**Self-driving tray carrier for restaurants**

**Who and why**
- Restaurants that can't fill waiting shifts buy it from our dealers. Staff load it and pick a table on its touchscreen; it drives there and returns to its dock.

**Carrying**
- Three trays, each at least 350 × 350 mm. A 300 mm wine bottle must stand on the lower two.
- Payload 15 kg, all on any one tray or shared.

**Moving**
- Turns round on the spot in a 750 mm aisle.
- No higher than 1,400 mm, so that staff see over it; no more than 60 kg, for two people to lift.
- Drives at 0.8 m/s; stops within 0.4 m. No wheel may lift, wherever 15 kg stands on the top tray.
- Crosses 10 mm thresholds. Stays put on a 1:12 ramp when power fails.
- Staff can roll it away when it is switched off.

**Safety**
- Finds its way among chairs and feet without marks in the building.
- At creeping speed, a touch under 30 N on its front stops it.
- The stop button works even if the computers hang.

**Power**
- 24 V, 8 hours on a charge at 60 W average.
- Fits our present dock: two level contacts, 118 and 138 mm above the floor, 29.4 V, 5 A.

**Surroundings**
- Indoors, on mopped floors. Spilt soup must not reach the electronics.
- Fuses and plugs can be reached without taking off the outer shell.

**Making**
- 800 a year, at a factory cost of €3,500.
- We are a sheet-metal and assembly shop and buy in the rest. Tooling may cost €200,000 in all, and nobody is free to trim or fit parts by hand.

The designer's answer:

**What the floor and the load ask**

I allow 45 kg empty, so 60 kg laden. A start up the 1:12 ramp at 0.5 m/s² takes 60 × (0.5 + 9.81 × (0.083 + 0.02)) = 91 N. Parked there, it is pulled downhill with 60 × 9.81 × 0.083 = 49 N. A quick stop at 1.6 m/s² takes 96 N. The awkward case is 15 kg on the top tray, almost a metre up on a base that must turn in an aisle.

**Turning in 750 mm**

Two driven wheels near the front and two rear castors would be the cheapest layout. On a base 492 long and 474 wide, an axle 120 mm ahead of the middle swings the rear corners on a 378 mm radius, which needs 757 mm. So the driven wheels go in the middle, 350 mm apart, with a castor near each corner. The lower corners of the screen then sweep widest, at about 331 mm, or 661 mm across.

Six wheels on a rigid frame leave the driven pair hanging in a hollow. Sprung drive wheels would cure that, but a spring's force doesn't follow the load: set for 60 kg, it takes too much weight off the castors at 45 kg. I use a rocker on each side, with the drive wheel 85 mm behind its pivot and the trailing front castor touching the floor 53 mm ahead. The wheel gets 53/138 = 38% of the pivot's load, full or empty, and there is nothing to adjust. A 12 mm rise between the castors tips the rocker 5.0° and the body 1.0° the other way; the rubber stops allow 6.25°.

Each wheel needs 91 × 0.07 / 2 = 3.2 N m. A 5.5 inch hub motor gives 5 N m rated and 9 peak without gears. It also brings tyre, bearings, encoder and brake in one purchase, which the cost aim favours over a geared motor with its own bearings and coupling. Its 6002 bearings see a few hundred newtons against a static rating of some 2.8 kN. The spring-applied brakes hold 2 × 4 / 0.07 = 114 N against the ramp's 49.

The rocker is a milled 6061 arm with an 8 mm steel plate for the castor. It turns on two sintered bushes over a hardened sleeve, clamped in a bent steel fork by a 12 mm shoulder screw. If the tail lifts, each pivot carries about 300 N. The drive wheel's 115 N of it acts 65 mm outboard of the arm and the castor's 185 N 4 mm, so the outer bush takes 150 + (115 × 65 + 185 × 4) / 24 = 490 N. Over 16 × 16 mm that is 1.9 MPa, little for sintered bronze. The motor's axle sits in a seat open downward, closed by a cap with four screws, so a motor drops out for service.

**Three trays, carried at both ends**

One mast with cantilevered trays leaves three sides open, but 150 N at 200 mm puts 30 N m into each tray's root. Two columns, front and rear, share that load and still leave both sides open. Both are cut from one aluminium extrusion, 108 × 28 mm with 2.5 mm walls, so one die serves them and the front one hides the head's cables. I estimate that a 65 N push at the top tray would overturn the empty robot. If one column takes it all, that is 45 N m at the deck. Across the front column's cable hole, counting only 38 mm of the face, it gives 45,000 / 25.5 / (38 × 2.5) = 19 MPa.

The trays are 3 mm aluminium 5052, 400 × 410 mm. With 150 N in the middle, a simply supported tray sags 3 mm; at 2 mm thick it would sag over 10. Steel would add about 2.5 kg a tray, high up. One pattern serves all three, with the top one turned over. I keep steel for the base, where weight steadies: plates of 5, 4 and 5 mm on hexagon posts.

**Seeing out, and feeling what isn't seen**

The lidar scans at 236 mm through a slot 27 mm high that runs round the base. No post may stand in its 234° view, so the deck plate overhangs its foremost posts to carry the front column. A depth camera looks up at table edges, and two ultrasonic pairs and an infrared sensor watch the front.

The bumper slides 8 mm. Two springs hold it out with 10 N each at 0.9 N/mm; a switch lets go after about 1.2 mm, so a touch in the middle needs 20 + 2 × 0.9 × 1.2 = 22 N. Only the nose post guides it, and the wing posts have wide slots, so a corner touch rocks it. From 0.2 m/s a quick stop takes 12.5 mm, more than the stroke, so rubber buffers work over the last 5 mm.

**Shells that shed soup**

Vacuum-formed shells have cheaper tools, but their openings need trimming and their bosses gluing, and nobody is free for that. I mould the shells in ABS: nine moulds, which with the column die take the tooling money. The metal brackets therefore get no press tools; they are laser cut and bent. Moulding asks for draft, and the skirts split at mid-length to draw forward and rearward. Their fixing holes lie askew to the draw and are drilled; the moulder must be asked to do it.

Under the lowest tray, a lid on a foam gasket covers the way to fuses and plugs. Rubber lips seal the columns in the deck cover. The slot's floor laps over the skirts' top edge so that spills run off outside, and a collar rings the lidar.

**Power and stopping**

With 6 W for holding the brakes open on top of the 60 W, and a tenth kept back, a 24 V, 25 Ah pack would last 540 / 66 = 8.2 hours new, and fall short of 8 once it had lost 3% of its capacity. I take 30 Ah, which holds 720 Wh: 648 / 66 = 9.8 hours new, and 8 until it has lost 18%. That takes 42 cells of 5 Ah, 21 mm thick and 70 mm long, seven in series and six abreast. Standing in four rows 23 mm apart, they need 253 × 92 mm, so they fit a case of 260 × 100 × 85 mm. One contact of the stop button makes the drive brake to rest in 0.5 s. The other starts a timer that drops the relays after 1.1 s whatever the computers do, which also closes the brakes. A rear button, fed ahead of the main switch, lifts the brakes for pushing.

Motor and brake cables hang in slack loops for the rockers. The head's cables run under the deck cover and up the front column.

**Building it up and getting back in**

Rockers are pinned in their forks on the bench and screwed to the bottom plate; motors and castors follow from below. The middle plate arrives with its electronics, then the slot's floor, then the deck plate with both columns. The front skirt, battery, rear skirt, bumper, deck cover and the head's steel stem follow, then the trays from the bottom up, and the rest of the head last. The battery slides out rearward once the rear skirt and a keeper are off.

**Check against the brief**

- **Trays:** met. The mats measure 397 × 407 mm, and the least height over them is 315 mm, under the top tray's brackets.
- **Payload:** 15 kg in the middle of a tray gives 150 × 400 / 4 / (410 × 3² / 6) = 24 MPa, where 5052-H32 yields at about 190. At a free edge, its pull on lips, rails and screws has to be worked out; loaded running is to be tested.
- **Aisle and height:** met, at 661 and about 1,270 mm.
- **Mass:** 45 kg is an estimate without the ballast, and low: a rough count of the model's pieces comes nearer 50. They have to be added up before the ballast is sized, and the robot weighed.
- **Speed and stopping:** 0.8 m/s, met: it takes 0.8 / 0.07 = 11 rad/s, and the motors reach 150 / 5 = 30. Normal braking at 1.2 m/s² takes 0.27 m and a tyre friction of about 0.4, to be tested on wet floors.
- **No wheel lifts:** missed. With the load centred I expect the rear castors to stay down to 1.8 m/s². With it 100 mm forward, a quick stop lifts the tail until the rockers meet their stops. A power failure brakes at up to 114 / 60 = 1.9 m/s², just past that limit, so the tail may lift then even with the load centred. Castors and pivots must stand further out, with ballast low in the base; both have to be worked out for 15 kg at any edge of the tray and a quick stop down the ramp, within the 750 mm aisle and 60 kg, and cost larger shells and mass.
- **Thresholds:** the travel suffices, but from rest the robot fails: to mount a 10 mm edge its front castors need 25.5 / 27.5 = 0.93 of their load as push, some 200 N, more than the drive tyres can grip. Larger castors or a run-up must be settled by calculation; crossing is then to be tested. The robot takes thresholds and ramps at 0.3 m/s, because a threshold at full speed pitches it and a stop downhill lifts the laden tail.
- **Ramp holding:** the brakes have 2.3 times the force needed; tyre grip is to be tested.
- **Rolling away:** met while the pack has charge; missed once it has cut out, until the plug-in charger is connected. The brakes need a hand release that staff can reach from outside, which may make the motors dearer; how its pull gets past the moving rocker and the skirt has to be worked out.
- **Finding its way:** to be tested.
- **Touch:** 22 N in the middle of the bumper by calculation; friction and corners are to be tested. The force rises further while the robot stops, unchecked beyond the stroke; it needs a longer stroke or a slower creep. Missed above the bumper, whose top is 72 mm from the floor: skirt, trays and head feel no touch, and nor does the rear. At creeping speed the drive therefore also stops, either way, when a push adds 25 × 0.07 = 1.75 N m to the motors' torque; whether starts, swinging castors or floor joints set that off has to be tested, and until then I count the need as missed there. On mapped ramps this stop is off, because the slope alone takes up to 49 × 0.07 = 3.4 N m; there the need stays missed above the bumper and at the rear. The bumper can't absorb a hit at full speed, so lidar and sonar slow the robot near obstacles.
- **Stop button:** the timer needs no computer; to be proved on the finished board. If the servo drive hangs too, the robot may run on for 0.8 × 1.1 = 0.88 m before the brakes even close, which misses the 0.4 m; the relays must then drop sooner.
- **Running time and dock:** 9.8 hours by calculation with a new pack, and 8 until it has lost 18% of its capacity. The contacts sit at 118 and 138 mm, and seven cells in series charge to the dock's 7 × 4.2 = 29.4 V.
- **Spills and mopping:** to be tested.
- **Service access:** met for the fuses and the boards' plugs in the base, after unscrewing the lowest tray and the lid; missed for the head's plugs, which lie behind its rear cover, and for those at the sonar boards and depth camera, behind the front skirt. The buyer is asked whether these may come off.
- **Cost and tooling:** not costed; both must be before moulds are ordered. Hub motors, one column section, one tray pattern and untooled brackets serve them.

Two weak spots remain. A 33 N push at the top tray against locked wheels already lifts the rear castors, by my estimate; that is the price of a narrow base, too high where guests may lean on it. And the axle caps' screws may be tightened to only 1.5 N m, since more would bend the caps; they must become thicker.

The model that follows doesn't have the wider stance, the ballast, the brakes' hand release or the thicker axle caps yet. Next, all before its release:

1. Size stance and ballast, also against a leaning guest, and redo the drive and brake sums.
2. Try the torque stop on real floors.
3. Choose brakes that open by hand.
4. Settle the head's cover and the front skirt.
5. Settle larger castors or a run-up for thresholds, the bumper's stroke or creeping speed, and the relays' delay; thicken the axle caps.

design.py (build123d, millimetres) builds the pieces and their assembly, and ends with product, the parts list, where each made piece names the folder of its shop programs. Its other words: bodies: what moves as one, the first standing still; joins: how the copies of a body hold; joints: a tree, each at 0 in the pose drawn; stops: copies that meet at the end of a range; followers: pushed along until they touch; rolls: how it runs on the floor; springs: their two ends; cables: drawn only; order: each copy with the way it comes from, and how far; show: about six seconds of the product at work; along: threaded on before the wire is fixed; bends: pressed aside as the other moves; carries: the load of its use; yearly: how many are made in a year; spec: the ratings, loads, sizes and flows of such a product; turn: leaves its place by turning; drives: what moves each axis; tools: tool points with their payload. Part 1 of 4:

FILE: design.py
"""Restaurant delivery robot: three trays between two columns, a touchscreen head, two braked hub motors on rockers, and four castors.

+x is forward, +y the robot's left; the origin lies on the floor midway between the drive wheels.
"""

import functools
import math

from build123d import *


# Threads: pitch and clearance hole
PITCH = {2: 0.4, 3: 0.5, 4: 0.7, 5: 0.8, 6: 1.0, 8: 1.25, 10: 1.5}
CLEAR = {2: 2.4, 3: 3.4, 4: 4.5, 5: 5.5, 6: 6.6}
SUNK = {3: 6.8, 4: 9, 5: 11.2, 6: 13.5}  # countersinks for ISO 10642
PILOT = {2.2: 1.7, 2.9: 2.3, 3.9: 3.1}  # holes for thread-forming screws in ABS

# Stock
PLATE_T = 5  # bottom and deck plates
STOUT_T = 4  # middle plate and heavy brackets
SHEET_T = 3  # brackets and trays
THIN_T = 2  # light brackets and the service lid
WALL = 3  # mouldings
DRAFT = 1

# Outline of the base: four corner arcs joined by bowed sides and ends
HALF_LENGTH = 246
HALF_WIDTH = 237
CORNER_X, CORNER_Y, CORNER_R = 103, 95, 136

# Heights
SKIRT_Z0, SKIRT_Z1 = 32, 221
DECK_RIM_Z, DECK_Z = 251, 284
BOTTOM_Z = 36  # underside of the bottom plate
CASTOR_H = 100
LOWER_POST_L, UPPER_POST_L = 56, 88
BOTTOM_TOP = BOTTOM_Z + PLATE_T
HAT_TOP = CASTOR_H + STOUT_T  # of the castor brackets, on which the lower posts stand
MIDDLE_Z = HAT_TOP + LOWER_POST_L
MIDDLE_TOP = MIDDLE_Z + STOUT_T
FRONT_POST_L = MIDDLE_Z - BOTTOM_TOP
DECK_PLATE_Z = MIDDLE_TOP + UPPER_POST_L
DECK_PLATE_TOP = DECK_PLATE_Z + PLATE_T

# Skirts
SKIRT_T = 3.5
SEAM_GAP, SEAM_LAP, SEAM_DRAFT = 0.6, 6, 0.7
SEAT_DEPTH = 4.1  # flats inside the wall, where a tab bears
DIMPLE_D = 11
SKIRT_SCREW_Z = 182
END_SCREW_Y, SIDE_SCREW_X = 100, 116
SEAM_SEAT_X = -30
SEAM_SCREWS = [(-10, 72), (-10, 142), (10, 142)]  # rearward from the seat's middle, and height
RECESS_Z, RECESS_X, RECESS_TILT = 176, 245, 17  # foot of the depth camera's ramp, and its lean
RECESS_FOOT_Y, RECESS_TOP_Y, RECESS_FLARE = 50, 70, 2.6  # half widths of the ramp; sideways run of its facets a mm of depth
RECESS_BACKING = 3.8
WINDOW_W, WINDOW_H, WINDOW_Z = 78, 17, 190
PANE, PANE_R, PANE_T, PANE_GASKET_W, PANE_GASKET_T = (88, 28), 13, 1.5, 5, 1  # it seals the window from behind
SENSOR_D, SENSOR_L = 16, 12
SONAR_X, SONAR_Y, SONAR_PITCH, SONAR_Z = 231, 116.5, 25, 110  # a transmitter and a receiver on each side
SONAR_THROAT_D, SONAR_MOUTH_D = 16.6, 21
SONAR_DISH, SONAR_DISH_DEPTH = (50, 25), 0.8  # the shallow oval round each pair
BOOT_D, ECHO_BOARD, ECHO_SCREW_PITCH, ECHO_PILOT = 18, (46, 34), 26, 13
EYE_Z, EYE_THROAT_D, EYE_MOUTH_D, EYE_SUNK = 143, 14, 18, 1.5
PANEL_X, PANEL_W, PANEL_Z0, PANEL_Z1 = -236, 100, 74, 150  # hollow in which contacts, switch and socket lie flush
PANEL_T = 2.5
CONTACT_L, CONTACT_W, CONTACT_T, CONTACT_PITCH = 70, 10, 10, 40
CONTACT_Z, CONTACT_RAMP, CONTACT_THREAD, CONTACT_POST_THREAD, CONTACT_POST_HOLE = (118, 138), 30, 6.6, 7, 7.5
SWITCH_Y, RELEASE_Y, SOCKET_Y, SWITCH_Z = -33, 0, 33, 92
SWITCH_HOLE, RELEASE_HOLE, SOCKET_HOLE = 23, 16.2, 16.2
VENT_L, VENT_W, VENT_PITCH, VENT_Y, VENT_Z = 60, 4, 9, 42, 190

# Bumper
BUMPER_Z0, BUMPER_Z1 = 30, 72
BUMPER_ROWS = [(BUMPER_Z0, 10.5, 5), (52, 9.5, 4), (BUMPER_Z1, 7.6, 1)]  # height, how far it stands out all round, and further ahead
BUMPER_TAIL_X0, BUMPER_TAIL_X1, BUMPER_EDGE_R = 11, 54, 2.5
BUMPER_GAP, BUMPER_TRAVEL = 4.2, 8  # the gap to the skirt lets it rock
SKIRT_STEP_X, SKIRT_STEP_GAP, STEP_DRAFT = 58, 0.8, 0.55  # ahead of this the skirt ends above the bumper
BUMPER_SHELF, BUMPER_BOSSES, BUMPER_PILOT = 11, [(239, 35), (178, 201), (128, 222)], 9
SHELF_END_R = 12  # the shelf runs out into each tail, which flexes there

# Slot liner and deck cover
LINER_T, LINER_INSET = 2.5, 1  # its floor laps over the skirts' top edge, so that spills run off outside
LINER_TOP = SKIRT_Z1 + 0.3 + LINER_T
CORE_INSET, CORE_NOTCH_R = 12, 46  # the raised core behind the lidar
LIDAR_X, LIDAR_Z, LIDAR_D, LIDAR_VIEW = 172, 205, 70, 234
LIDAR_GAP, COLLAR_H = 1.5, 3
LINER_SCREWS, LINER_PILOT, LINER_RELIEF = [(108, 75), (-130, 195)], 13, (8, 1)
DECK_EDGE_R = 4
DECK_RIB_Y, DECK_RIB_T, DECK_RIB_H = 65, 1.8, 9

# Service opening under the lowest tray
SERVICE_X, SERVICE, SERVICE_R, SERVICE_SPINE = -30, (270, 340), 24, 16
SERVICE_LEDGE, LID_PLAY = 16, 0.5
GASKET_T, GASKET_GAP = 3, 2  # squeezed by a third
LID_Z = DECK_Z - THIN_T
LEDGE_Z = LID_Z - GASKET_GAP
PILLAR_PITCH, PILLAR_D, PILLAR_TOP_D = (130, 200), 8, 7  # along the sides, and across the ends
PILLAR_BORE, COLUMN_PLAY = 4.4, 0.9  # round screws and columns, the deck cover has room to shrink and to warm
SERVICE_WINDOW, SERVICE_WINDOW_R = [(-165, 30), (92, 30), (92, 135), (74, 170), (-165, 170)], 12  # in deck plate and liner, on each side
SEAL_T, SEAL_W, SEAL_GRIP = 2, 2.5, 0.5  # round each column, under the deck cover

# Columns: one extrusion, flat toward the trays and bevelled outward
COLUMN_X, COLUMN_W, COLUMN_D = 211, 108, 28
COLUMN_WIDEST, COLUMN_FLAT, COLUMN_CROWN, COLUMN_R = 8, 64, 3.5, 4
COLUMN_WALL = 2.5
RIB_Y, RIB_W, RIB_D = 28, 10, 7  # ribs that take the cross screws
PORTS, PORT_D, PORT_DEPTH = [(6, 46), (22.5, 18)], 9, 17  # screw ports
NECK_Z, REAR_TOP_Z = 980, 961
CAP_T, CAP_PEG_D, CAP_PEG_L = 3, 3.8, 5
HARNESS_Z, HARNESS_HOLE, HARNESS_BORE = 268, 16, 12  # its grommet lies between the deck plate and the column seal
FOOT_W, FOOT_L, FOOT_H, FOOT_SCREW_Z, FOOT_SCREW_X = 80, 45, 21, 272, 180
SPARE_HOLES = [(-10, 712), (10, 712), (0, 672)]  # M3, in the wall that faces the trays, for an optional fitting

# Trays
TRAY_PITCH = 334
TRAY_Z = [DECK_Z + k * TRAY_PITCH for k in range(3)]  # undersides
TRAY_L, TRAY_W, TRAY_R = 400, 410, 62
LIP_W, LIP_H, LIP_R, LIP_GAP = 244, 15, 2, 2  # the gap lets a rail flex to its tray's length
LIP_SCREW_Y, LIP_SCREW_Z = 112, 10.5
MAT_T, MAT_INSET = 2, 1.5
BRACKET_W, BRACKET_DROP = 76, 45
BRACKET_SCREW_Z = (-12, -36)
LEDGE_L = 18

# Head
FACE_X, FACE_Z, FACE_TILT = 277, 1182, 24
FACE_W, FACE_H, FACE_R = 262, 195, 56
BEZEL_D, BEZEL_WALL, BEZEL_EDGE_R = 20, 2.5, 1.5
GLASS_T, GLASS_INSET = 2, 2.8
DISPLAY_W, DISPLAY_H, DISPLAY_T = 228, 146, 6  # 10.1 inch module, active area 217 x 136
FRAME_DEPTH = 12  # from the face to the display plate
BEZEL_BOSS_U, BEZEL_BOSS_V = 60, 84
COVER_SCREWS = [(96, 74), (101, -70)]
NECK_SCREW_Z, NECK_PILOT_DEPTH = (996, 1050), (13, 22)
# The seam between chin and rear cover, from the column up to the bezel: x, half width, z
NECK_SEAM = [(219, 54, NECK_Z), (219, 54.5, 992), (219.5, 56.5, 1012), (222, 62, 1033), (229, 72, 1052), (243, 86, 1070), (265, 101, 1086)]
CHIN_FRONT = [(239, 32, NECK_Z), (239, 32, 992), (239, 33, 1012), (241, 36, 1033), (250, 42, 1050), (262, 51, 1065), (278, 62, 1076)]  # edge of the chin's middle band
BACK_FLAT = [(50, 0), (49, 0), (48, 0), (48, 0), (50, 0), (52, 0), (55, 0), (57, 0), (60, 0), (63, 0), (69, 0), (76, 0), (81, -1), (81, -5), (77, -6), (70, -5)]  # edge of the flat back: half width, and drop from the seam
BACK_SLOPE = 1.45  # the sides leave the flat back at this many mm across for each mm forward
LENS_Z, LENS_D, DOME_D, DOME_H, DOME_BLEND = 1012, 17, 54, 11, 16
CAMERA_BOSS_Y, CAMERA_X = 12.5, 235
BUTTON_X, BUTTON_Z, BUTTON_TILT, BUTTON_HOLE, BUTTON_STROKE = 255.5, 1058.5, 38, 16.2, 1.5
BUTTON_D, BUTTON_RING_D, BUTTON_RING_H = 16, 21, 2  # a red cap in a bright ring
STEM_T, STEM_R, STEM_W, STEM_Z0, STEM_SCREW_Z = 5, 10, 72, 865, (880, 968)
STEM_SHOULDERS, CHIN_SCREW_Z, CHIN_PILOT = (92, 8), 1035, 17
STEM_V, STEM_TAB_V, STEM_TAB = -8, -54, (120, 32)  # where the stem meets the display plate, and its tab's lower edge
STEM_TAB_SCREWS, STEM_TAB_HOLE = [(50, -29), (50, -45)], 4  # wide, so that the screen can be set to the chin
HEAD_BOARD_V, HEAD_BOARD_HOLES = 30, (92, 46)
PLATE_WINDOW_U, PLATE_WINDOW, BOARD_WINDOW = 88, (46, 110), (66, 56)  # in the display plate

# Chassis
PLATE_INSET, MIDDLE_INSET, DECK_PLATE_INSET = 6, 13, 5
POST_FLATS, POST_CHAMFER, POST_THREAD = 14, 1.25, 14
UPPER_POSTS = [(124, 50), (58, 185), (-190, 70)]  # none within the lidar's view
TAB_W, TAB_TOP = 24, 191
FRONT_POSTS = [(88, 178), (100, 66)]  # on both sides of each rocker's fork
FRONT_CASTOR, REAR_CASTOR, HAT_TURN = (162, 114), (-153, 138), -41  # swivel axes, and the turn that lays a rear bracket along the skirt
FRONT_OPENING_R, REAR_OPENING_R, CASTOR_NOTCH = 68, 64, 80
CASTOR_WHEEL_D, CASTOR_TRAIL, CASTOR_PLATE, CASTOR_PLATE_T, CASTOR_HOLES = 75, 24, 60, 2, 48
HAT_W, HAT_SPAN, HAT_FOOT, HAT_FOOT_W, HAT_SCREWS, HAT_POSTS = 66, 130, 23, 40, (22, 168), 92
CLINCH_HOLE = {4: 5.4, 6: 8.7}  # for self-clinching nuts
SEAM_BRACKET_W, SEAM_BRACKET_TOP, SEAM_BRACKET_FOOT = 66, 152, 28
SEAM_FOOT_SCREWS = [(-20, 20), (20, 20)]
GROMMET_HOLE, GROMMET_BORE = 30, 24
MIDDLE_GROMMETS = [(-24, 0), (100, 0)]
DECK_GROMMET = (90, 0)
FRONT_NOTCH, REAR_NOTCH = (210, 72, 16), (-200, 0, 96)  # open to the middle plate's edge, for the skirts' leads: floor, middle and width
HAND_HOLE_D = 64  # in the middle plate, over the front castors
MOTOR_CLIP, DECK_CLIP_X, STEM_CLIP = (-78, 66), 135, (41, 1075)  # where the cables are held
MOTOR_CABLE_D, HARNESS_D = 6, 8

# Drive wheels and suspension
WHEEL_D, WHEEL_W, TRACK = 140, 45, 350  # 5.5 inch hub motor
AXLE_Z = WHEEL_D / 2
AXLE_D, AXLE_PLAY, AXLE_FLATS, AXLE_COLLAR, AXLE_END = 15, 0.1, 12, 48, 86
BRAKE_D, BRAKE_BACK, BRAKE_LEAD = 87, 46.5, (-32, 15)  # its back lies this far inward of the wheel's middle; the lead's place from the axle
WHEEL_OPENING, INNER_OPENINGS = (146, 56), [(94, 51), (48, 91)]  # a motor drops out through these; the brake's and the axle's run inward from the wheel's middle
# Each arm is a rocker between a drive wheel and a front castor. Both take a fixed share of any load, so grip grows with it, and no spring lifts the body.
PIVOT_X, PIVOT_Z = 85, 70
DROOP, BUMP = 5.2, 6.25  # degrees: the wheel follows a hollow of 10 and a rise of 12 between the castors
ARM_W, ARM_NOSE, ARM_Z0, ARM_Z1 = 34, 16, -20, 14  # heights from the axle
NOSE_RELIEF = (8, 6)  # under the arm's nose, for the castor's wheel
ARM_Y = TRACK / 2 - AXLE_COLLAR - ARM_W / 2
SADDLE_L, SADDLE_Z, CLAMP_SCREWS, CLAMP_THREAD = 44, -5.5, (28, 18), 13  # the cap stands 0.5 off the saddle, and squeezes the flats; its screws are tightened to 1.5 N m
PERCH_L, PERCH_Z, PERCH_SCREWS, PERCH_THREAD = 30, CASTOR_H - AXLE_Z, (18, 20), 14  # the raised end of the arm, on which the castor arm lies
PERCH_X = PIVOT_X + ARM_NOSE - PERCH_L / 2
CASTOR_ARM_T, CASTOR_PAD, CASTOR_PAD_HOLE = 8, 64, 30
# The pin's shoulder lies in reamed holes in both legs. Its nut, at 20 N m, clamps the legs on a hardened sleeve, and the arm's bushes turn on that.
PIN_D, PIN_PLAY, PIN_L, PIN_NECK, PIN_THREAD = 12, 0.04, 50, 3, 16  # ISO 7379, f9
PIN_SHIM, PIN_WASHER = (18, 12, 1), (20, 10.5, 2)  # the shim keeps the shoulder 1.4 short of the washer
SLEEVE_D, SLEEVE_PLAY, SLEEVE_L, SLEEVE_EDGE = 16, 0.03, 40.4, 0.3  # f7
BUSH_D, BUSH_OVERSIZE, BUSH_L, BUSH_FLANGE, BUSH_FLANGE_T = 22, 0.04, 16, 28, 3  # s7 in H7
FORK_PLAY = 0.4  # as bent: the sleeve slides in, and the nut draws the legs onto it
FORK_X, FORK_W, FORK_SPAN, FORK_SCREW_PITCH = 75, 30, SLEEVE_L + FORK_PLAY, 20
FORK_LEAN, FORK_KNEE = PIVOT_X - FORK_X, 12  # above their bends the legs lean forward to the pivot
LIMIT_X, LIMIT_HOLE, LIMIT_D, LIMIT_WALL, LIMIT_L = 43, 18, 12, 1.5, 53  # a fixed sleeve through the arm, with a rubber washer at each end
STOP_WASHER_D, STOP_WASHER_BORE, STOP_WASHER_T = 24, 12.5, 4
STOP_CAP = (24, 8.4, 2)  # ISO 7093

# Bumper carrier
CARRIER_POST_D, CARRIER_POST_H, SPIGOT_D, SPIGOT_H, CARRIER_POST_BORE = 22, 17, 10, 3.3, 6.2
CARRIER_Z = BOTTOM_TOP + CARRIER_POST_H
CARRIER_WASHER = (25, 6.4, 1.5)
NOSE_POST_X, NOSE_SLOT_W, WING_POST, WING_SLOT_W = 205, 10.3, (100, 210), 15  # only the nose slot guides; the wing slots are its stops
BUMPER_ROCK = round(math.degrees(BUMPER_TRAVEL / 2 / WING_POST[1]), 2)
BOW_AHEAD, BOW_OUT, BOW_INSET, BOW_CASTOR_R = 2.9, 5.5, 18, 63  # the bow lies 0.3 behind the shell, and takes a bump off its bosses
WING_X, WING_Y0, WING_Y1 = 84, 198, 230
TONGUE_W, STRIKER_X, STRIKER_W = 32, 90.4, 8  # the striker bar holds both switch levers down until the bumper moves
EAR_X, EAR_DROP, EAR_ROOT = 136, 15.5, (9, 15, 32)  # the cross bar's back, tip and root, from the ears' face
DRIVER_NOTCH_R = 7
SWITCH_BLOCK_X, SWITCH_BLOCK = 105.5, (25, 104, 16)
SWITCH_BLOCK_FACE, SWITCH_BLOCK_Z = SWITCH_BLOCK_X + SWITCH_BLOCK[0] / 2, BOTTOM_TOP + SWITCH_BLOCK[2] / 2
SWITCH_BLOCK_SCREW_Y, SWITCH_BLOCK_THREAD, SWITCH_SETTING = 13, 8.2, 3  # slots set the switching point
RETURN_Y, RETURN_POCKET = 26, (11, 12)
RETURN_D, RETURN_WIRE, RETURN_COILS, RETURN_FREE = 10, 0.9, 10, 41  # 0.9 N/mm, 10 N as fitted
RETURN_X = SWITCH_BLOCK_FACE - RETURN_POCKET[1]
BUFFER_Y, BUFFER_D, BUFFER_L, BUFFER_STUD = 43, 15, 15, 10  # they take the last 5 of the stroke
MICRO_X, MICRO_Y, MICRO_THREAD, MICRO_PRESSED = 99, 38, 6.8, 9.5  # a lever lets go after about 1.2 of the stroke

# Electrics
BATTERY_X, BATTERY, BATTERY_PLAY = -60, (260, 100, 85), 0.5  # the pack slides out rearward
PAD, PAD_R, PAD_Z, PAD_GAP = (46, 40, 5), 4, 101, 3.5  # squeezed 30%
STRAP_W, STRAP_LEG_W, STRAP_FOOT, STRAP_LEG_X, STRAP_SCREW_Y, STRAP_STOP_Z = 50, 36, 18, (-115, 30), 63, 79
KEEPER_TOP, KEEPER_SCREW_Y, KEEPER_SCREW_Z, KEEPER_TONGUE, KEEPER_SLOT = 150, 14, 141, 24, (5.5, 25)
SPEAKER_AT, SPEAKER_PITCH = (-68, 104), 33
GRILLE_L, GRILLE_W, GRILLE_PITCH = 33, 6, 11
SERVO_AT, SERVO, SERVO_HOLES = (-84, -88), (150, 97, 31), (142, 70)
COMPUTER_AT, COMPUTER, COMPUTER_HOLES = (43, -100), (100, 120, 38), (50, 130)
POWER_AT, POWER_BOARD, POWER_HOLES = (-82, 96), (160, 120), [(x, y) for x in (-75, 0, 75) for y in (-55, 55)]
CONTROL_AT, CONTROL_BOARD, CONTROL_HOLES = (46, 80), (86, 80), [(x, y) for x in (-38, 38) for y in (-35, 35)]
BOARD_T, BOARD_R, BOARD_HOLE = 1.6, 3, 3.2
MAIN_FUSE_AT, MAIN_FUSE_PEG = (-44, -36), 2.4  # the holder of an ATO blade fuse
POWER_PLUGS = {"battery": (-66, -36), "panel": (-72, 31), "drive": (62, -36), "left brake": (72, -14), "right brake": (72, 0),
               "computer": (71, 34), "head": (-14, 48), "control": (23, 51), "stop": (56, 51)}
CONTROL_PLUGS = {"power": (-37, 13), "can": (-37, -16), "serial": (-22, -33), "front": (37, -18), "bumper 1": (37, 22), "bumper 2": (37, 12)}
MOUNT_X0, MOUNT_X1, MOUNT_W, MOUNT_FOOT, MOUNT_SCREWS = 138, 202, 96, 18, (44, 118)
LIDAR_HOLES = (40, 40)
SERVO_SOCKETS = {"can": -50, "left motor": -6, "right motor": 20, "power": 48}
COMPUTER_SOCKETS = {"power": -44, "serial": -15, "head": -5, "speakers": 5, "lidar": 15, "camera": 45}
HEAD_SOCKETS = {"display": (42, 6), "camera": (42, -6), "data": (-42, -6), "power": (-42, 6)}
ECHO_SOCKET, ECHO_SOCKET_H = (-14, 11), 4.5
SOCKET_Z, SOCKET_D, ANTENNA_Y, ANTENNA_Z = 20, 10, (-10, -40), 22
DEPTH_CAMERA, DEPTH_CAMERA_GAP, DEPTH_CAMERA_PITCH, CAMERA_PLUG_HOLE = (84, 22, 20), 7, 60, 12

# Catalogue parts
STANDOFF_L, STANDOFF_STUD, STANDOFF_FLATS = 8, 6, 5.5
MICRO_CASE, MICRO_BELOW, MICRO_PITCH, MICRO_HOLE = (19.8, 10.2, 6.4), 2.9, 9.5, 2.35
MICRO_HINGE, MICRO_LEVER, MICRO_LIFT, MICRO_SWING, MICRO_PLUNGER_X = (-8.6, 7.6, 3.2), (16, 0.3, 3.6), 12.5, 10.5, -2.5
MICRO_TAB, MICRO_TAB_X = (0.5, 6.4, 3.2), (-8, 0.8, 8)
ROCKER_BEZEL, ROCKER_LIP, ROCKER_DEPTH, ROCKER_BALL, ROCKER_TIP = 26, 2.2, 17, 19.2, 10
ROCKER_TAB, ROCKER_TAB_PITCH = (6.3, 0.8, 8), 7
PUSH_THREAD, PUSH_THREAD_L, PUSH_DEPTH, PUSH_HEAD, PUSH_NUT, PUSH_PANEL = 16, 15, 26, (18, 2), (18, 3), 2
PUSH_D, PUSH_CAP, PUSH_RING, PUSH_STROKE, PUSH_TAB, PUSH_TAB_PITCH = 12, (-0.5, 2.3), 14.4, 2.5, (0.5, 2.8, 7), 4
GX_THREAD, GX_FRONT, GX_BACK, GX_FLANGE, GX_BORE, GX_NUT = 16, 11.5, 7.5, (19, 2.5), 13.2, (18, 2)
GX_PIN_D, GX_PIN_PITCH, GX_CUP = 2, 7.6, 4.5
LUG_D, LUG_T, LUG_NECK, LUG_BARREL, LUG_SLEEVE = 5.7, 0.75, 5, (3.3, 4.8), (4.3, 10)
CLIP_W, CLIP_T, CLIP_HOLE, CLIP_REACH, CLIP_END = 10, 1.2, 4.4, 8, 13  # screw and end of the legs, from the cable's side

SIDES = (1, -1)
MIN = (Align.CENTER, Align.CENTER, Align.MIN)
MAX = (Align.CENTER, Align.CENTER, Align.MAX)


def sin(degrees):
    return math.sin(math.radians(degrees))


def cos(degrees):
    return math.cos(math.radians(degrees))


def tan(degrees):
    return math.tan(math.radians(degrees))


def both_sides(points):
    return [(x, side * y) for x, y in points for side in SIDES]


def grid(size, at=(0, 0)):
    return [(at[0] + i * size[0] / 2, at[1] + j * size[1] / 2) for i in SIDES for j in SIDES]


def level(z):
    return Plane.XY.offset(z)


def facing(origin, way):
    """A plane at origin that looks along way, with its x axis level."""
    way = Vector(way)
    return Plane(origin, x_dir=(1, 0, 0) if abs(way.Z) > 0.999 else Vector(0, 0, 1).cross(way), z_dir=way)


def bent(points, thickness, radius):
    """The section of bent sheet whose mid-plane runs through points."""
    points = [Vector(p) for p in points]
    ways = [(b - a).normalized() for a, b in zip(points, points[1:])]
    edges, ends = [], []
    for side in SIDES:
        aside = Vector(0, 0, side * thickness / 2).cross
        start = at = points[0] + aside(ways[0])
        for corner, a, b in zip(points[1:], ways, ways[1:]):
            setback = (radius + thickness / 2) * tan(a.get_angle(b) / 2)
            enters, leaves = corner - a * setback + aside(a), corner + b * setback + aside(b)
            edges += [Edge.make_line(at, enters), Edge.make_tangent_arc(enters, a, leaves)]
            at = leaves
        ends.append((start, points[-1] + aside(ways[-1])))
        edges.append(Edge.make_line(at, ends[-1][1]))
    return Face(Wire(edges + [Edge.make_line(a, b) for a, b in zip(*ends)]))


# ---------------------------------------------------------------- base shells

def bow_radius(reach, along, across):
    """Radius of the arc that stands out to reach and runs into two corner arcs."""
    rise = reach - across
    return (along ** 2 + rise ** 2 - CORNER_R ** 2) / (2 * (rise - CORNER_R))


SIDE_R = bow_radius(HALF_WIDTH, CORNER_X, CORNER_Y)
END_R = bow_radius(HALF_LENGTH, CORNER_Y, CORNER_X)


def plan(inset=0.0):
    """The base's outline, moved inward by inset."""
    centre = Vector(CORNER_X, CORNER_Y)
    to_end = (centre - Vector(HALF_LENGTH - END_R, 0)).normalized()
    to_side = (centre - Vector(0, HALF_WIDTH - SIDE_R)).normalized()
    a, m, b = (centre + way * (CORNER_R - inset) for way in (to_end, (to_end + to_side).normalized(), to_side))
    with BuildSketch() as outline:
        with BuildLine():
            for i in SIDES:
                ThreePointArc((i * a.X, -a.Y), (i * (HALF_LENGTH - inset), 0), (i * a.X, a.Y))
                ThreePointArc((-b.X, i * b.Y), (0, i * (HALF_WIDTH - inset)), (b.X, i * b.Y))
                for j in SIDES:
                    ThreePointArc(*[(i * p.X, j * p.Y) for p in (a, m, b)])
        make_face()
    return outline.face()


def on_end(end, y, z=0):
    """The plane that touches the front (1) or rear (-1) of the skirt at y."""
    run = math.sqrt(END_R ** 2 - y ** 2)
    return facing((end * (HALF_LENGTH - END_R + run), y, z), (end * run, y, 0))


def on_side(side, x, z=0):
    """The plane that touches the left (1) or right (-1) of the skirt at x."""
    run = math.sqrt(SIDE_R ** 2 - x ** 2)
    return facing((x, side * (HALF_WIDTH - SIDE_R + run), z), (x, side * run, 0))


FRONT_SEATS = [on_end(1, side * END_SCREW_Y, SKIRT_SCREW_Z) for side in SIDES] + [on_side(side, SIDE_SCREW_X, SKIRT_SCREW_Z) for side in SIDES]
REAR_SEATS = [on_end(-1, side * END_SCREW_Y, SKIRT_SCREW_Z) for side in SIDES]
SEAM_SEATS = [on_side(side, SEAM_SEAT_X) for side in SIDES]
SEAM_HOLES = [facing(seat.from_local_coords((side * u, z, 0)), seat.z_dir) for side, seat in zip(SIDES, SEAM_SEATS) for u, z in SEAM_SCREWS]
RAMP = facing((RECESS_X - (WINDOW_Z - RECESS_Z) * tan(RECESS_TILT), 0, WINDOW_Z), (cos(RECESS_TILT), 0, sin(RECESS_TILT)))
PANE_SEAT = Plane(RAMP.origin - (RECESS_BACKING, 0, 0), RAMP.x_dir, RAMP.z_dir)  # the back of the ramp, round the window
ECHO_SEATS = [facing((SONAR_X - SENSOR_L, side * SONAR_Y, SONAR_Z), (1, 0, 0)) for side in SIDES]
ECHO_SCREWS = [facing(seat.origin + (0, 0, k * ECHO_SCREW_PITCH / 2), (1, 0, 0)) for seat in ECHO_SEATS for k in SIDES]
SONARS = [facing((SONAR_X, side * SONAR_Y + k * SONAR_PITCH / 2, SONAR_Z), (1, 0, 0)) for side in SIDES for k in SIDES]
EYE = facing((HALF_LENGTH - EYE_SUNK, 0, EYE_Z), (1, 0, 0))
SENSORS = [(seat, BOOT_D, SONAR_THROAT_D, SONAR_MOUTH_D) for seat in SONARS] + [(EYE, SENSOR_D, EYE_THROAT_D, EYE_MOUTH_D)]  # face, bore, and the funnel in front


def funnel(seat, throat, mouth):
    """It opens from a sensor's face to mouth at the skirt's surface, and runs on as far again."""
    sunk = on_end(1, seat.origin.Y).origin.X - seat.origin.X
    with BuildPart() as cone:
        with Locations(seat):
            Cone(throat / 2, mouth - throat / 2, 2 * sunk, align=MIN)
    return cone.part


def recess_section(z, back=0.0):
    """The depth camera's recess at the height z, moved back by back."""
    rise = z - RECESS_Z
    x = RECESS_X - rise * tan(RECESS_TILT) - back
    y = RECESS_FOOT_Y + (RECESS_TOP_Y - RECESS_FOOT_Y) * rise / (SKIRT_Z1 - RECESS_Z)
    run = 25
    return Face(Wire.make_polygon([(x, -y, z), (x + run, -y - run * RECESS_FLARE, z), (x + run, y + run * RECESS_FLARE, z), (x, y, z)]))


def recess(back=0.0):
    with BuildPart() as wedge:
        loft([recess_section(z, back) for z in (RECESS_Z - 15, SKIRT_Z1 + 5)], ruled=True)
    return wedge.part


def half_plan(end, inset=0.0):
    """The front (1) or rear (-1) half of the outline; it runs straight into the seam and beyond, for draft."""
    radius = SIDE_R - inset
    x, y = radius * sin(SEAM_DRAFT), HALF_WIDTH - SIDE_R + radius * cos(SEAM_DRAFT)
    run = x + 2 * SEAM_LAP
    with BuildSketch() as half:
        add(plan(inset))
        with Locations((end * (x - 300), 0)):
            Rectangle(600, 600, mode=Mode.SUBTRACT)
        side = [(end * x, y), (end * (x - run), y + run * tan(SEAM_DRAFT))]
        Polygon(*(side + [(a, -b) for a, b in reversed(side)])[::end], align=None)
    return half.face()


def skirt_wall(end, seats):
    """The front (1) or rear (-1) half of the skirt, with its half of the lap at each seam."""
    lap_y = HALF_WIDTH - 2 - end * 0.1
    tip, root = (-SEAM_LAP, SEAM_GAP / 2) if end > 0 else (-SEAM_LAP - SEAM_GAP, -SEAM_GAP / 2)
    with BuildSketch() as room:
        add(half_plan(end, SKIRT_T))
        for seat in seats:
            heading = math.degrees(math.atan2(seat.z_dir.Y, seat.z_dir.X))
            at = seat.origin - seat.z_dir * SEAT_DEPTH
            with Locations(Location((at.X, at.Y), heading)):
                Rectangle(10, 90, align=(Align.MIN, Align.CENTER), mode=Mode.SUBTRACT)
    with BuildPart() as wall:
        with BuildSketch(level(SKIRT_Z0)):
            add(half_plan(end))
            add(room.sketch, mode=Mode.SUBTRACT)
            step = [(end * 300, 300), (root, 300), (root, lap_y + 0.05), (tip, lap_y - 0.05)]
            Polygon(*(step + [(x, -y) for x, y in reversed(step)])[::end], align=None, mode=Mode.INTERSECT)
        extrude(amount=SKIRT_Z1 - SKIRT_Z0)
    return wall.part


def skirt_step():
    """The room that the front skirt leaves to the bumper; its edge rises forward, for draft."""
    with BuildPart() as room:
        with Locations(Location((SKIRT_STEP_X, 0, BUMPER_Z1 + SKIRT_STEP_GAP), (0, -STEP_DRAFT, 0))):
            Box(HALF_LENGTH, 3 * HALF_WIDTH, SKIRT_Z1, align=(Align.MIN, Align.CENTER, Align.MAX))
    return room.part


@functools.cache
def front_skirt_shell():
    """The front skirt's wall with its recess, sensor sleeves and bosses."""
    with BuildPart() as shell:
        add(skirt_wall(1, FRONT_SEATS))
        with BuildPart(mode=Mode.PRIVATE) as lining:
            add(recess(RECESS_BACKING))
            for seat, bore, _, _ in SENSORS:
                with Locations(seat.offset(-SENSOR_L + 2)):
                    Cone(bore / 2 + 2.2, bore / 2 + 2.7, 2 * SENSOR_L, align=MIN)
            with Locations(*ECHO_SCREWS):
                Cone(2.4, 2.8, 2 * SENSOR_L, align=MIN)
            extrude(level(SKIRT_Z0) * plan(1), amount=SKIRT_Z1 - SKIRT_Z0, dir=(0, 0, 1), mode=Mode.INTERSECT)
        add(lining.part)
        add(recess(), mode=Mode.SUBTRACT)
        add(skirt_step(), mode=Mode.SUBTRACT)
    return shell.part


def window():
    with BuildPart() as opening:
        with BuildSketch(facing((RAMP.origin.X - 10, 0, WINDOW_Z), (1, 0, 0))):
            SlotOverall(WINDOW_W - 0.7, WINDOW_H - 0.7)
        extrude(amount=20, taper=-2)
    return opening.part


def front_skirt_openings():
    with BuildPart() as openings:
        with BuildSketch(Plane.YZ.offset(SONAR_X - SENSOR_L / 2)):
            with Locations(*[(side * SONAR_Y, SONAR_Z) for side in SIDES]):
                SlotOverall(*SONAR_DISH)
        extrude(amount=2 * SENSOR_L, taper=-2)
        extrude(plan(SONAR_DISH_DEPTH), amount=SKIRT_Z1, dir=(0, 0, 1), mode=Mode.SUBTRACT)
        add(window())
        for seat, bore, throat, mouth in SENSORS:
            with Locations(seat):
                Cone(bore / 2 + 0.25, bore / 2 + 0.1, SENSOR_L, align=MAX)
            add(funnel(seat, throat, mouth))
        with Locations(*ECHO_SCREWS):
            Cone(PILOT[2.2] / 2 + 0.05, PILOT[2.2] / 2 - 0.08, ECHO_PILOT, align=MIN)
    return openings.part


def make_pane_gasket():
    """Closed-cell foam with adhesive on both faces."""
    with BuildPart() as gasket:
        with BuildSketch():
            RectangleRounded(*PANE, PANE_R)
            RectangleRounded(*(side - 2 * PANE_GASKET_W for side in PANE), PANE_R - PANE_GASKET_W, mode=Mode.SUBTRACT)
        extrude(amount=PANE_GASKET_T)
    return gasket.part


def panel_recess(back=0.0):
    """The hollow in the rear skirt, grown by back all round."""
    with BuildPart() as hollow:
        with BuildSketch(facing((PANEL_X + back, 0, (PANEL_Z0 + PANEL_Z1) / 2), (-1, 0, 0))):
            RectangleRounded(PANEL_W + 2 * back, PANEL_Z1 - PANEL_Z0 + 2 * back, 8 + back)
        extrude(amount=HALF_LENGTH + PANEL_X + back + 1, taper=-10)
    return hollow.part


def vents():
    with BuildPart() as slots:
        for side in SIDES:
            for k in range(-1, 2):
                with BuildSketch(Plane.YZ.offset(-HALF_LENGTH - 1)):
                    with Locations((side * VENT_Y, VENT_Z + k * VENT_PITCH)):
                        SlotOverall(VENT_L, VENT_W + 0.4)
                extrude(amount=10, taper=2)
    return slots.part


@functools.cache
def rear_skirt_shell():
    """The rear skirt's wall with its flat panel."""
    with BuildPart() as shell:
        add(skirt_wall(-1, REAR_SEATS + SEAM_SEATS))
        add(panel_recess(PANEL_T) & extrude(plan(1), amount=SKIRT_Z1, dir=(0, 0, 1), mode=Mode.PRIVATE))
        add(panel_recess(), mode=Mode.SUBTRACT)
    return shell.part


def rear_skirt_openings():
    with BuildPart() as openings:
        with BuildSketch(Plane.YZ.offset(PANEL_X - 1)):
            with Locations((SWITCH_Y, SWITCH_Z)):
                Circle(SWITCH_HOLE / 2)
            with Locations((RELEASE_Y, SWITCH_Z)):
                Circle(RELEASE_HOLE / 2)
            with Locations((SOCKET_Y, SWITCH_Z)):
                Circle(SOCKET_HOLE / 2)
            with Locations(*[(side * CONTACT_PITCH / 2, z) for side in SIDES for z in CONTACT_Z]):
                Circle(CLEAR[4] / 2)
            with Locations(*[(0, z) for z in CONTACT_Z]):
                Circle(CONTACT_POST_HOLE / 2)
        extrude(amount=PANEL_T + 2)
        add(vents())
    return openings.part


def skirt(shell, openings, screws):
    with BuildPart() as part:
        add(shell)
        add(openings, mode=Mode.SUBTRACT)
        if screws:
            with Locations(*screws):
                CounterSinkHole(CLEAR[4] / 2, DIMPLE_D / 2, 2 * SKIRT_T, 90)
    return part.part


def make_front_skirt():
    return skirt(front_skirt_shell(), front_skirt_openings(), FRONT_SEATS)


def make_rear_skirt():
    return skirt(rear_skirt_shell(), rear_skirt_openings(), REAR_SEATS + SEAM_HOLES)


def bumper_body(wall=0.0):
    """The bumper's outer form, or with wall the room inside it."""
    top = BUMPER_Z1 - wall
    with BuildPart() as body:
        loft([Pos(ahead, 0, z) * plan(wall - out) for z, out, ahead in BUMPER_ROWS])
        with BuildSketch(Plane.XZ):
            with BuildLine():
                tail = Spline((BUMPER_TAIL_X0 + 1.3 * wall, BUMPER_Z0), (BUMPER_TAIL_X1 + 0.2 * wall, top - 0.5), tangents=((1, 1.2), (1, 0.12)), tangent_scalars=(1.2, 0.9))
                Polyline(tail @ 1, (BUMPER_TAIL_X1 + 4, top), (300, top), (300, BUMPER_Z0), tail @ 0)
            make_face()
        extrude(amount=300, both=True, mode=Mode.INTERSECT)
        if wall < BUMPER_EDGE_R:
            fillet([e for e in body.edges().group_by(Axis.Z)[-1] if e.center().X > BUMPER_TAIL_X1 + 5], BUMPER_EDGE_R - wall)
    return body.part


def bumper_opening():
    """What the shelf under the skirt leaves open, seen from above."""
    with BuildSketch() as opening:
        add(plan(-BUMPER_GAP))
        with Locations((SKIRT_STEP_X + BUMPER_TRAVEL + 1 + SHELF_END_R, 0)):
            Rectangle(300, 600, align=(Align.MIN, Align.CENTER), mode=Mode.SUBTRACT)
        fillet(opening.vertices().group_by(Axis.X)[-1], SHELF_END_R)
        add(plan(BUMPER_SHELF))
        with Locations(*[(x + BUMPER_TRAVEL, y) for x, y in both_sides([FRONT_CASTOR])]):  # room for a raised castor
            Circle(BOW_CASTOR_R)
    return opening.face()


def make_bumper():
    with BuildPart() as bumper:
        add(bumper_body())
        add(bumper_body(WALL), mode=Mode.SUBTRACT)
        extrude(bumper_opening(), amount=BUMPER_Z1 + 1, dir=(0, 0, 1), mode=Mode.SUBTRACT)
        foot = CARRIER_Z + SHEET_T
        with Locations(*[(x, y, foot) for x, y in both_sides(BUMPER_BOSSES)]):
            Cone(3.1, 3.3, BUMPER_Z1 - WALL - foot + 1, align=MIN)
            Cone(PILOT[2.9] / 2 + 0.05, PILOT[2.9] / 2 - 0.05, BUMPER_PILOT, align=MIN, mode=Mode.SUBTRACT)
    return bumper.part


def liner_body(wall=0.0):
    """The slot's floor with the raised core behind the lidar, or with wall the room under the core."""
    with BuildPart() as body:
        if not wall:
            with BuildSketch(level(LINER_TOP)):
                add(plan(LINER_INSET))
                add(Pos(0, 0, -SKIRT_Z1) * recess_section(SKIRT_Z1, LINER_INSET), mode=Mode.SUBTRACT)
            extrude(amount=-LINER_T)
        with BuildSketch(level(LINER_TOP - wall)) as core:
            add(plan(CORE_INSET + wall))
            apex, half = LIDAR_X - wall / sin(LIDAR_VIEW / 2), LIDAR_VIEW / 2
            Polygon((apex, 0), (apex + 400 * cos(half), 400 * sin(half)), (-300, 400), (-300, -400), (apex + 400 * cos(half), -400 * sin(half)), align=None, mode=Mode.INTERSECT)
            with Locations((LIDAR_X, 0)):
                Circle(CORE_NOTCH_R + wall, mode=Mode.SUBTRACT)
            fillet([v for v in core.vertices() if 0 < v.X and abs(v.X - LIDAR_X) < 2 * CORE_NOTCH_R + 30 and (abs(v.Y) < 60 or v.X < 80)], 8 - wall)
        extrude(amount=DECK_PLATE_Z - LINER_TOP, taper=2)
    return body.part


def service_windows():
    with BuildSketch() as windows:
        Polygon(*SERVICE_WINDOW, align=None)
        fillet(windows.vertices(), SERVICE_WINDOW_R)
        mirror(about=Plane.XZ)
    return windows.sketch


def make_slot_liner():
    with BuildPart() as liner:
        add(liner_body())
        add(liner_body(LINER_T), mode=Mode.SUBTRACT)
        with Locations((LIDAR_X, 0, LINER_TOP)):  # the collar keeps spills out of the lidar's hole
            Cone(LIDAR_D / 2 + LIDAR_GAP + LINER_T, LIDAR_D / 2 + LIDAR_GAP + LINER_T - 0.3, COLLAR_H, align=MIN)
        with Locations((LIDAR_X, 0, LINER_TOP - LINER_T)):
            Cone(LIDAR_D / 2 + LIDAR_GAP + 0.2, LIDAR_D / 2 + LIDAR_GAP, LINER_T + COLLAR_H, align=MIN, mode=Mode.SUBTRACT)
        with BuildSketch(level(DECK_PLATE_Z)):
            add(service_windows())
            with Locations(*both_sides(UPPER_POSTS)):
                Circle(POST_FLATS / 2 / cos(30) + 0.5)
            with Locations(DECK_GROMMET):
                Circle(GROMMET_HOLE / 2 + 5)
        extrude(amount=-LINER_T, mode=Mode.SUBTRACT)
        with Locations(*[(x, y, DECK_PLATE_Z) for x, y in FOOT_SCREWS if x < 0]):  # room for the tips of screws
            Hole(LINER_RELIEF[0] / 2, LINER_RELIEF[1])
        with Locations(*[(x, y, DECK_PLATE_Z) for x, y in both_sides(LINER_SCREWS)]):
            Cone(3.9, 4.2, LINER_PILOT + 2, align=MAX)
            Cone(PILOT[3.9] / 2 - 0.1, PILOT[3.9] / 2 + 0.05, LINER_PILOT, align=MAX, mode=Mode.SUBTRACT)
    return liner.part


def deck_body(wall=0.0):
    with BuildPart() as body:
        extrude(level(DECK_RIM_Z) * plan(wall), amount=DECK_Z - DECK_RIM_Z - wall, dir=(0, 0, 1), taper=DRAFT)
        fillet(body.edges().group_by(Axis.Z)[-1], DECK_EDGE_R - wall)
    return body.part


def service_outline(grown=0.0):
    """The service opening, about its own middle."""
    with BuildSketch() as outline:
        RectangleRounded(SERVICE[0] + 2 * grown, SERVICE[1] + 2 * grown, SERVICE_R + grown)
    return outline.face()


LID_SCREWS = grid((PILLAR_PITCH[0], SERVICE[1] + SERVICE_LEDGE)) + grid((SERVICE[0] + SERVICE_LEDGE, PILLAR_PITCH[1]))
PILLARS = [(SERVICE_X + x, y) for x, y in LID_SCREWS]

def make_deck_cover():
    with BuildPart() as cover:
        add(deck_body())
        add(deck_body(WALL), mode=Mode.SUBTRACT)
        with BuildSketch(level(DECK_Z - WALL)):
            with Locations(*both_sides([(SERVICE_X + SERVICE[0] / 2 + SERVICE_LEDGE, DECK_RIB_Y)])):
                Rectangle(TRAY_L / 5, DECK_RIB_T, align=(Align.MIN, Align.CENTER))
        extrude(amount=-DECK_RIB_H, taper=DRAFT)
        extrude(Pos(SERVICE_X, 0, DECK_Z - WALL) * service_outline(SERVICE_LEDGE + WALL), amount=LEDGE_Z - DECK_Z, taper=DRAFT)
        extrude(Pos(SERVICE_X, 0, LEDGE_Z) * service_outline(SERVICE_LEDGE), amount=DECK_Z - LEDGE_Z, taper=-DRAFT, mode=Mode.SUBTRACT)
        with BuildSketch(level(LEDGE_Z)):
            add(Pos(SERVICE_X, 0) * service_outline())
            Rectangle(TRAY_L, SERVICE_SPINE, mode=Mode.SUBTRACT)
        extrude(amount=-WALL, mode=Mode.SUBTRACT)
        with Locations(*[(x, y, DECK_PLATE_TOP) for x, y in PILLARS]):  # the lid stops on their tops
            Cone(PILLAR_D / 2, PILLAR_D / 2 + 0.35, LEDGE_Z - WALL - DECK_PLATE_TOP, align=MIN)
            Cylinder(PILLAR_TOP_D / 2, LID_Z - DECK_PLATE_TOP, align=MIN)
            Cone(PILLAR_BORE / 2 + 0.3, PILLAR_BORE / 2, LID_Z - DECK_PLATE_TOP, align=MIN, mode=Mode.SUBTRACT)
        for turn in (0, 180):
            extrude(Rot(0, 0, turn) * Pos(COLUMN_X, 0, DECK_Z - WALL) * column_outline(-COLUMN_PLAY), amount=WALL, dir=(0, 0, 1), mode=Mode.SUBTRACT)
    return cover.part


def make_service_lid():
    with BuildPart() as lid:
        extrude(service_outline(SERVICE_LEDGE - LID_PLAY), amount=THIN_T)
        with Locations(*[(x, y, THIN_T) for x, y in LID_SCREWS]):
            CounterSinkHole(CLEAR[3] / 2, SUNK[3] / 2, THIN_T, 90)
    return lid.part


def make_lid_gasket():
    with BuildPart() as gasket:
        with BuildSketch():
            add(service_outline(SERVICE_LEDGE - LID_PLAY))
            add(service_outline(), mode=Mode.SUBTRACT)
            with Locations(*LID_SCREWS):
                Circle(PILLAR_TOP_D / 2, mode=Mode.SUBTRACT)
        extrude(amount=GASKET_T)
    return gasket.part


def make_column_seal():
    """A lip that is stretched over the column."""
    with BuildPart() as seal:
        with BuildSketch():
            add(column_outline(-SEAL_W))
            add(column_outline(SEAL_GRIP), mode=Mode.SUBTRACT)
        extrude(amount=SEAL_T)
    return seal.part


# ---------------------------------------------------------------- columns and trays

def column_outline(inset=0.0):
    """A column's section: the face toward the trays at x = 0, the bevelled side toward +x."""
    a, b = Vector(COLUMN_WIDEST, COLUMN_W / 2), Vector(COLUMN_D, COLUMN_FLAT / 2)
    crown = (a + b) / 2 + Vector(0, 0, 1).cross(b - a).normalized() * COLUMN_CROWN
    with BuildSketch() as section:
        with BuildLine():
            Polyline(a, (0, a.Y), (0, -a.Y), (a.X, -a.Y))
            Line(b, (b.X, -b.Y))
            for side in SIDES:
                ThreePointArc(*[(p.X, side * p.Y) for p in (a, crown, b)])
        make_face()
        fillet(section.vertices().group_by(Axis.X)[0], COLUMN_R)
        if inset:
            offset(amount=-inset, kind=Kind.INTERSECTION)
    return section.face()


def column_section():
    """The extrusion, with two ribs and four screw ports."""
    with BuildSketch() as void:
        add(column_outline(COLUMN_WALL))
        with Locations(*both_sides([(0, RIB_Y)])):
            RectangleRounded(2 * RIB_D, RIB_W, 1, mode=Mode.SUBTRACT)
        with Locations(*both_sides(PORTS)):
            Circle(PORT_D / 2, mode=Mode.SUBTRACT)
        with Locations(*both_sides([(0, COLUMN_W / 2)])):
            Rectangle(2 * PORTS[0][0], COLUMN_W - 2 * PORTS[0][1], mode=Mode.SUBTRACT)
    with BuildSketch() as section:
        add(column_outline())
        add(void.faces().sort_by(SortBy.AREA)[-1], mode=Mode.SUBTRACT)
        with Locations(*both_sides(PORTS)):
            Circle((5 - PITCH[5]) / 2, mode=Mode.SUBTRACT)
    return section.face()


LIP_Z = [TRAY_Z[0], TRAY_Z[1], TRAY_Z[2] + SHEET_T - LIP_H]  # lower edges; the top tray's lips hang down
COLUMN_THREADS = [(FOOT_SCREW_Z, 5)] + [(z, 4) for z in (*(z + LIP_H / 2 for z in LIP_Z), *(z + dz for z in LIP_Z[1:] for dz in BRACKET_SCREW_Z))]


def column(top):
    """A column standing on z = 0."""
    with BuildPart() as part:
        extrude(column_section(), amount=top - DECK_PLATE_TOP, dir=(0, 0, 1))
        with Locations(*both_sides(PORTS)):
            Cylinder(5 / 2, PORT_DEPTH, align=MIN, mode=Mode.SUBTRACT)
        for z, size in COLUMN_THREADS:
            with Locations(*[facing((0, side * RIB_Y, z - DECK_PLATE_TOP), (-1, 0, 0)) for side in SIDES]):
                Hole(size / 2, RIB_D)
        with Locations(*[facing((0, y, z - DECK_PLATE_TOP), (-1, 0, 0)) for y, z in SPARE_HOLES]):
            Hole(3 / 2, COLUMN_WALL)
    return part.part


def make_front_column():
    with BuildPart() as part:
        add(column(NECK_Z))
        with Locations(facing((0, 0, HARNESS_Z - DECK_PLATE_TOP), (-1, 0, 0))):
            Hole(HARNESS_HOLE / 2, RIB_D)
        with Locations(*[facing((0, side * RIB_Y, z - DECK_PLATE_TOP), (-1, 0, 0)) for side in SIDES for z in STEM_SCREW_Z]):
            CounterSinkHole(CLEAR[4] / 2, SUNK[4] / 2, RIB_D, 90)
    return part.part


def make_rear_column():
    return column(REAR_TOP_Z)


def make_column_cap():
    with BuildPart() as cap:
        extrude(column_outline(), amount=CAP_T, dir=(0, 0, 1), taper=2)
        with Locations(*both_sides(PORTS)):  # pegs that locate it in the screw ports
            Cone(CAP_PEG_D / 2 - 0.05, CAP_PEG_D / 2, CAP_PEG_L, align=MAX)
        chamfer(cap.edges().group_by(Axis.Z)[0], 0.5)
    return cap.part


LIP_X = COLUMN_X - SHEET_T - LIP_GAP  # outer face of a lip


def make_tray():
    with BuildPart() as tray:
        with BuildSketch():
            RectangleRounded(TRAY_L, TRAY_W, TRAY_R)
        extrude(amount=SHEET_T)
        x, z = LIP_X - SHEET_T / 2, SHEET_T / 2
        extrude(Plane.XZ * bent([(-x, LIP_H), (-x, z), (x, z), (x, LIP_H)], SHEET_T, SHEET_T), amount=LIP_W / 2, both=True)
        fillet(tray.edges().filter_by(Axis.X).group_by(Axis.Z)[-1], LIP_R)
        with Locations(*[facing((x, y, LIP_SCREW_Z), (x, 0, 0)) for x, y in grid((2 * LIP_X, 2 * LIP_SCREW_Y))]):
            Hole(3 / 2, SHEET_T)
    return tray.part


def make_mat():
    with BuildPart() as mat:
        with BuildSketch():
            RectangleRounded(TRAY_L - 2 * MAT_INSET, TRAY_W - 2 * MAT_INSET, TRAY_R - MAT_INSET)
        extrude(amount=MAT_T)
    return mat.part


def make_tray_rail():
    """The bar that holds a lip to its column: it lies on z = 0, its long side along x."""
    with BuildPart() as rail:
        with BuildSketch():
            RectangleRounded(LIP_W, LIP_H, LIP_R)
            with Locations(*[(side * LIP_SCREW_Y, LIP_SCREW_Z - LIP_H / 2) for side in SIDES]):
                Circle(CLEAR[3] / 2, mode=Mode.SUBTRACT)
        extrude(amount=SHEET_T)
        with Locations(*[(side * RIB_Y, 0, SHEET_T) for side in SIDES]):
            CounterSinkHole(CLEAR[4] / 2, SUNK[4] / 2, SHEET_T, 90)
    return rail.part


def make_tray_bracket():
    """The angle under a tray: its long leg lies on z = 0, and the tray on y = 0."""
    mid = THIN_T / 2
    with BuildPart() as bracket:
        extrude(Plane.YZ * bent([(-BRACKET_DROP, mid), (-mid, mid), (-mid, LEDGE_L)], THIN_T, THIN_T), amount=BRACKET_W / 2, both=True)
        fillet(bracket.edges().filter_by(Axis.Z).group_by(Axis.Y)[0], 4)
        with Locations(*[(side * RIB_Y, z) for side in SIDES for z in BRACKET_SCREW_Z]):
            Hole(CLEAR[4] / 2)
    return bracket.part


# ---------------------------------------------------------------- head

FACE = facing((FACE_X, 0, FACE_Z), (cos(FACE_TILT), 0, sin(FACE_TILT)))
BEZEL_BACK = FACE.offset(-BEZEL_D)
FRAME_BACK = FACE.offset(-FRAME_DEPTH - SHEET_T)
BUTTON = facing((BUTTON_X, 0, BUTTON_Z), (cos(BUTTON_TILT), 0, -sin(BUTTON_TILT)))
STEM_X = COLUMN_X + RIB_D
NECK_SCREWS = [(side * RIB_Y, z) for side in SIDES for z in NECK_SCREW_Z]


def bezel_corner(angle):
    """The point of the bezel's back edge that lies at angle above level, on a corner."""
    v = math.copysign(FACE_H / 2 - FACE_R, angle)
    return BEZEL_BACK.from_local_coords((FACE_W / 2 - FACE_R + FACE_R * cos(angle), v + FACE_R * sin(angle), 0))


def even(ribs, count):
    """Ribs at even steps, on smooth curves through the given ones."""
    steps = [(b[0] - a[0]).length for a, b in zip(ribs, ribs[1:])]
    rates = [[(q - p) / h for p, q in zip(a, b)] for a, b, h in zip(ribs, ribs[1:], steps)]
    slopes = [rates[0], *([(p * hb + q * ha) / (ha + hb) for p, q in zip(a, b)] for a, b, ha, hb in zip(rates, rates[1:], steps, steps[1:])), rates[-1]]
    out = []
    for i in range(count):
        s, k = i * sum(steps) / (count - 1), 0
        while k < len(steps) - 1 and s > steps[k]:
            s, k = s - steps[k], k + 1
        t, h = s / steps[k], steps[k]
        out.append([a * (1 + 2 * t) * (1 - t) ** 2 + p * (t * (1 - t) ** 2 * h) + b * (t * t * (3 - 2 * t)) + q * (t * t * (t - 1) * h) for a, b, p, q in zip(ribs[k], ribs[k + 1], slopes[k], slopes[k + 1])])
    return out


def rib_loft(ribs, wall, last_way, span):
    """A smooth solid through sections that are two mirrored ribs (start, control, end) joined across; with wall, the room inside. span: how much of each rib is taken, 0 to 1 being all."""
    sections = []
    for k, rib in enumerate(ribs):
        ways = [Vector(0, 0, 1) if k == 0 else last_way if k == len(ribs) - 1 else ribs[k + 1][i] - ribs[k - 1][i] for i in range(3)]
        runs = [rib[1] - rib[0], rib[2] - rib[0], rib[2] - rib[1]]
        inward = [run.cross(way).normalized() * math.copysign(1, rib[0].X - rib[2].X) for run, way in zip(runs, ways)]
        a, c, b = (p - n * wall / (inward[0].dot(inward[1]) if i == 1 else 1) for i, (p, n) in enumerate(zip(rib, inward)))

        def blend(s, t):
            return a * (1 - s) * (1 - t) + c * (s + t - 2 * s * t) + b * s * t

        s, t = span
        left = [blend(s, s), blend(s, t), blend(t, t)]
        right = [Vector(p.X, -p.Y, p.Z) for p in reversed(left)]
        sections.append(Wire([Edge.make_bezier(*left), Edge.make_line(left[2], right[0]), Edge.make_bezier(*right), Edge.make_line(right[2], left[0])]))
    return Solid.make_loft(sections)


def head_side(side):
    """All that lies behind the bezel and ahead of (1) or behind (-1) the neck's seam."""
    corner, top, low = bezel_corner(-45), BEZEL_BACK.from_local_coords((0, FACE_H, 0)), BEZEL_BACK.from_local_coords((0, -FACE_H, 0))
    with BuildPart() as zone:
        with BuildSketch(Plane.XZ):
            with BuildLine():
                seam = Spline(*[(x, z) for x, _, z in NECK_SEAM], (corner.X, corner.Z))
                Polyline(seam @ 1, *([(low.X, low.Z), (low.X, NECK_Z)] if side > 0 else [(top.X, top.Z), (150, top.Z), (150, NECK_Z)]), seam @ 0)
            make_face()
        extrude(amount=FACE_W, both=True)
    return zone.part


@functools.cache
def cover_body(wall=0.0):
    """The rear cover's outer form, or with wall the room inside it."""
    rim = [Vector(p) for p in NECK_SEAM] + [bezel_corner(a) for a in (-45, -22, -0.01)] + [BEZEL_BACK.from_local_coords((FACE_W / 2, 0, 0))] + [bezel_corner(a) for a in (0.01, 30, 55, 75, 90)]
    ribs = []
    for start, (y, drop) in zip(rim, BACK_FLAT):
        end = Vector(COLUMN_X, y, start.Z + drop)
        control = start + (end - start) * max(0.2, 1 - 0.9 * (start.Y - y) / (start.X - COLUMN_X) / BACK_SLOPE)
        ribs.append((start, Vector(control.X, start.Y + (y - start.Y) * 0.1, control.Z), end))
    ribs.insert(0, [p - Vector(0, 0, 10) for p in ribs[0]])
    with BuildPart() as body:
        add(rib_loft(even(ribs, 28), wall, Vector(0, -1, 0), (-0.12, 1.04)))
        split(bisect_by=Plane.YZ.offset(COLUMN_X + wall))
        add(head_side(-1), mode=Mode.INTERSECT)
    return body.part


def cover_tubes():
    """The sunk seats of the cover's screws."""
    with BuildPart() as tubes:
        with Locations(*[FRAME_BACK.location * Pos(side * u, v) for u, v in COVER_SCREWS for side in SIDES]):
            Cone(6.2, 5.2, 50, align=MAX)
        with Locations(*[facing((STEM_X, y, z), (1, 0, 0)) for y, z in NECK_SCREWS]):
            Cone(9.5, 5.2, RIB_D - 1, align=MAX)
    return tubes.part


def cover_openings():
    with BuildPart() as openings:
        for u, v in COVER_SCREWS:
            for side in SIDES:
                with Locations(FRAME_BACK.location * Pos(side * u, v)):
                    Cylinder(CLEAR[3] / 2, 6)
                    with Locations((0, 0, -BEZEL_WALL)):
                        Cone(4.1, 3.2, 50, align=MAX)
        for y, z in NECK_SCREWS:
            with Locations(facing((STEM_X - WALL, y, z), (1, 0, 0))):
                Cone(6.6, 3.6, RIB_D - WALL + 1, align=MAX)
            with Locations(facing((STEM_X - WALL / 2, y, z), FACE.z_dir)):
                Cylinder(2.15, 2 * WALL)
    return openings.part
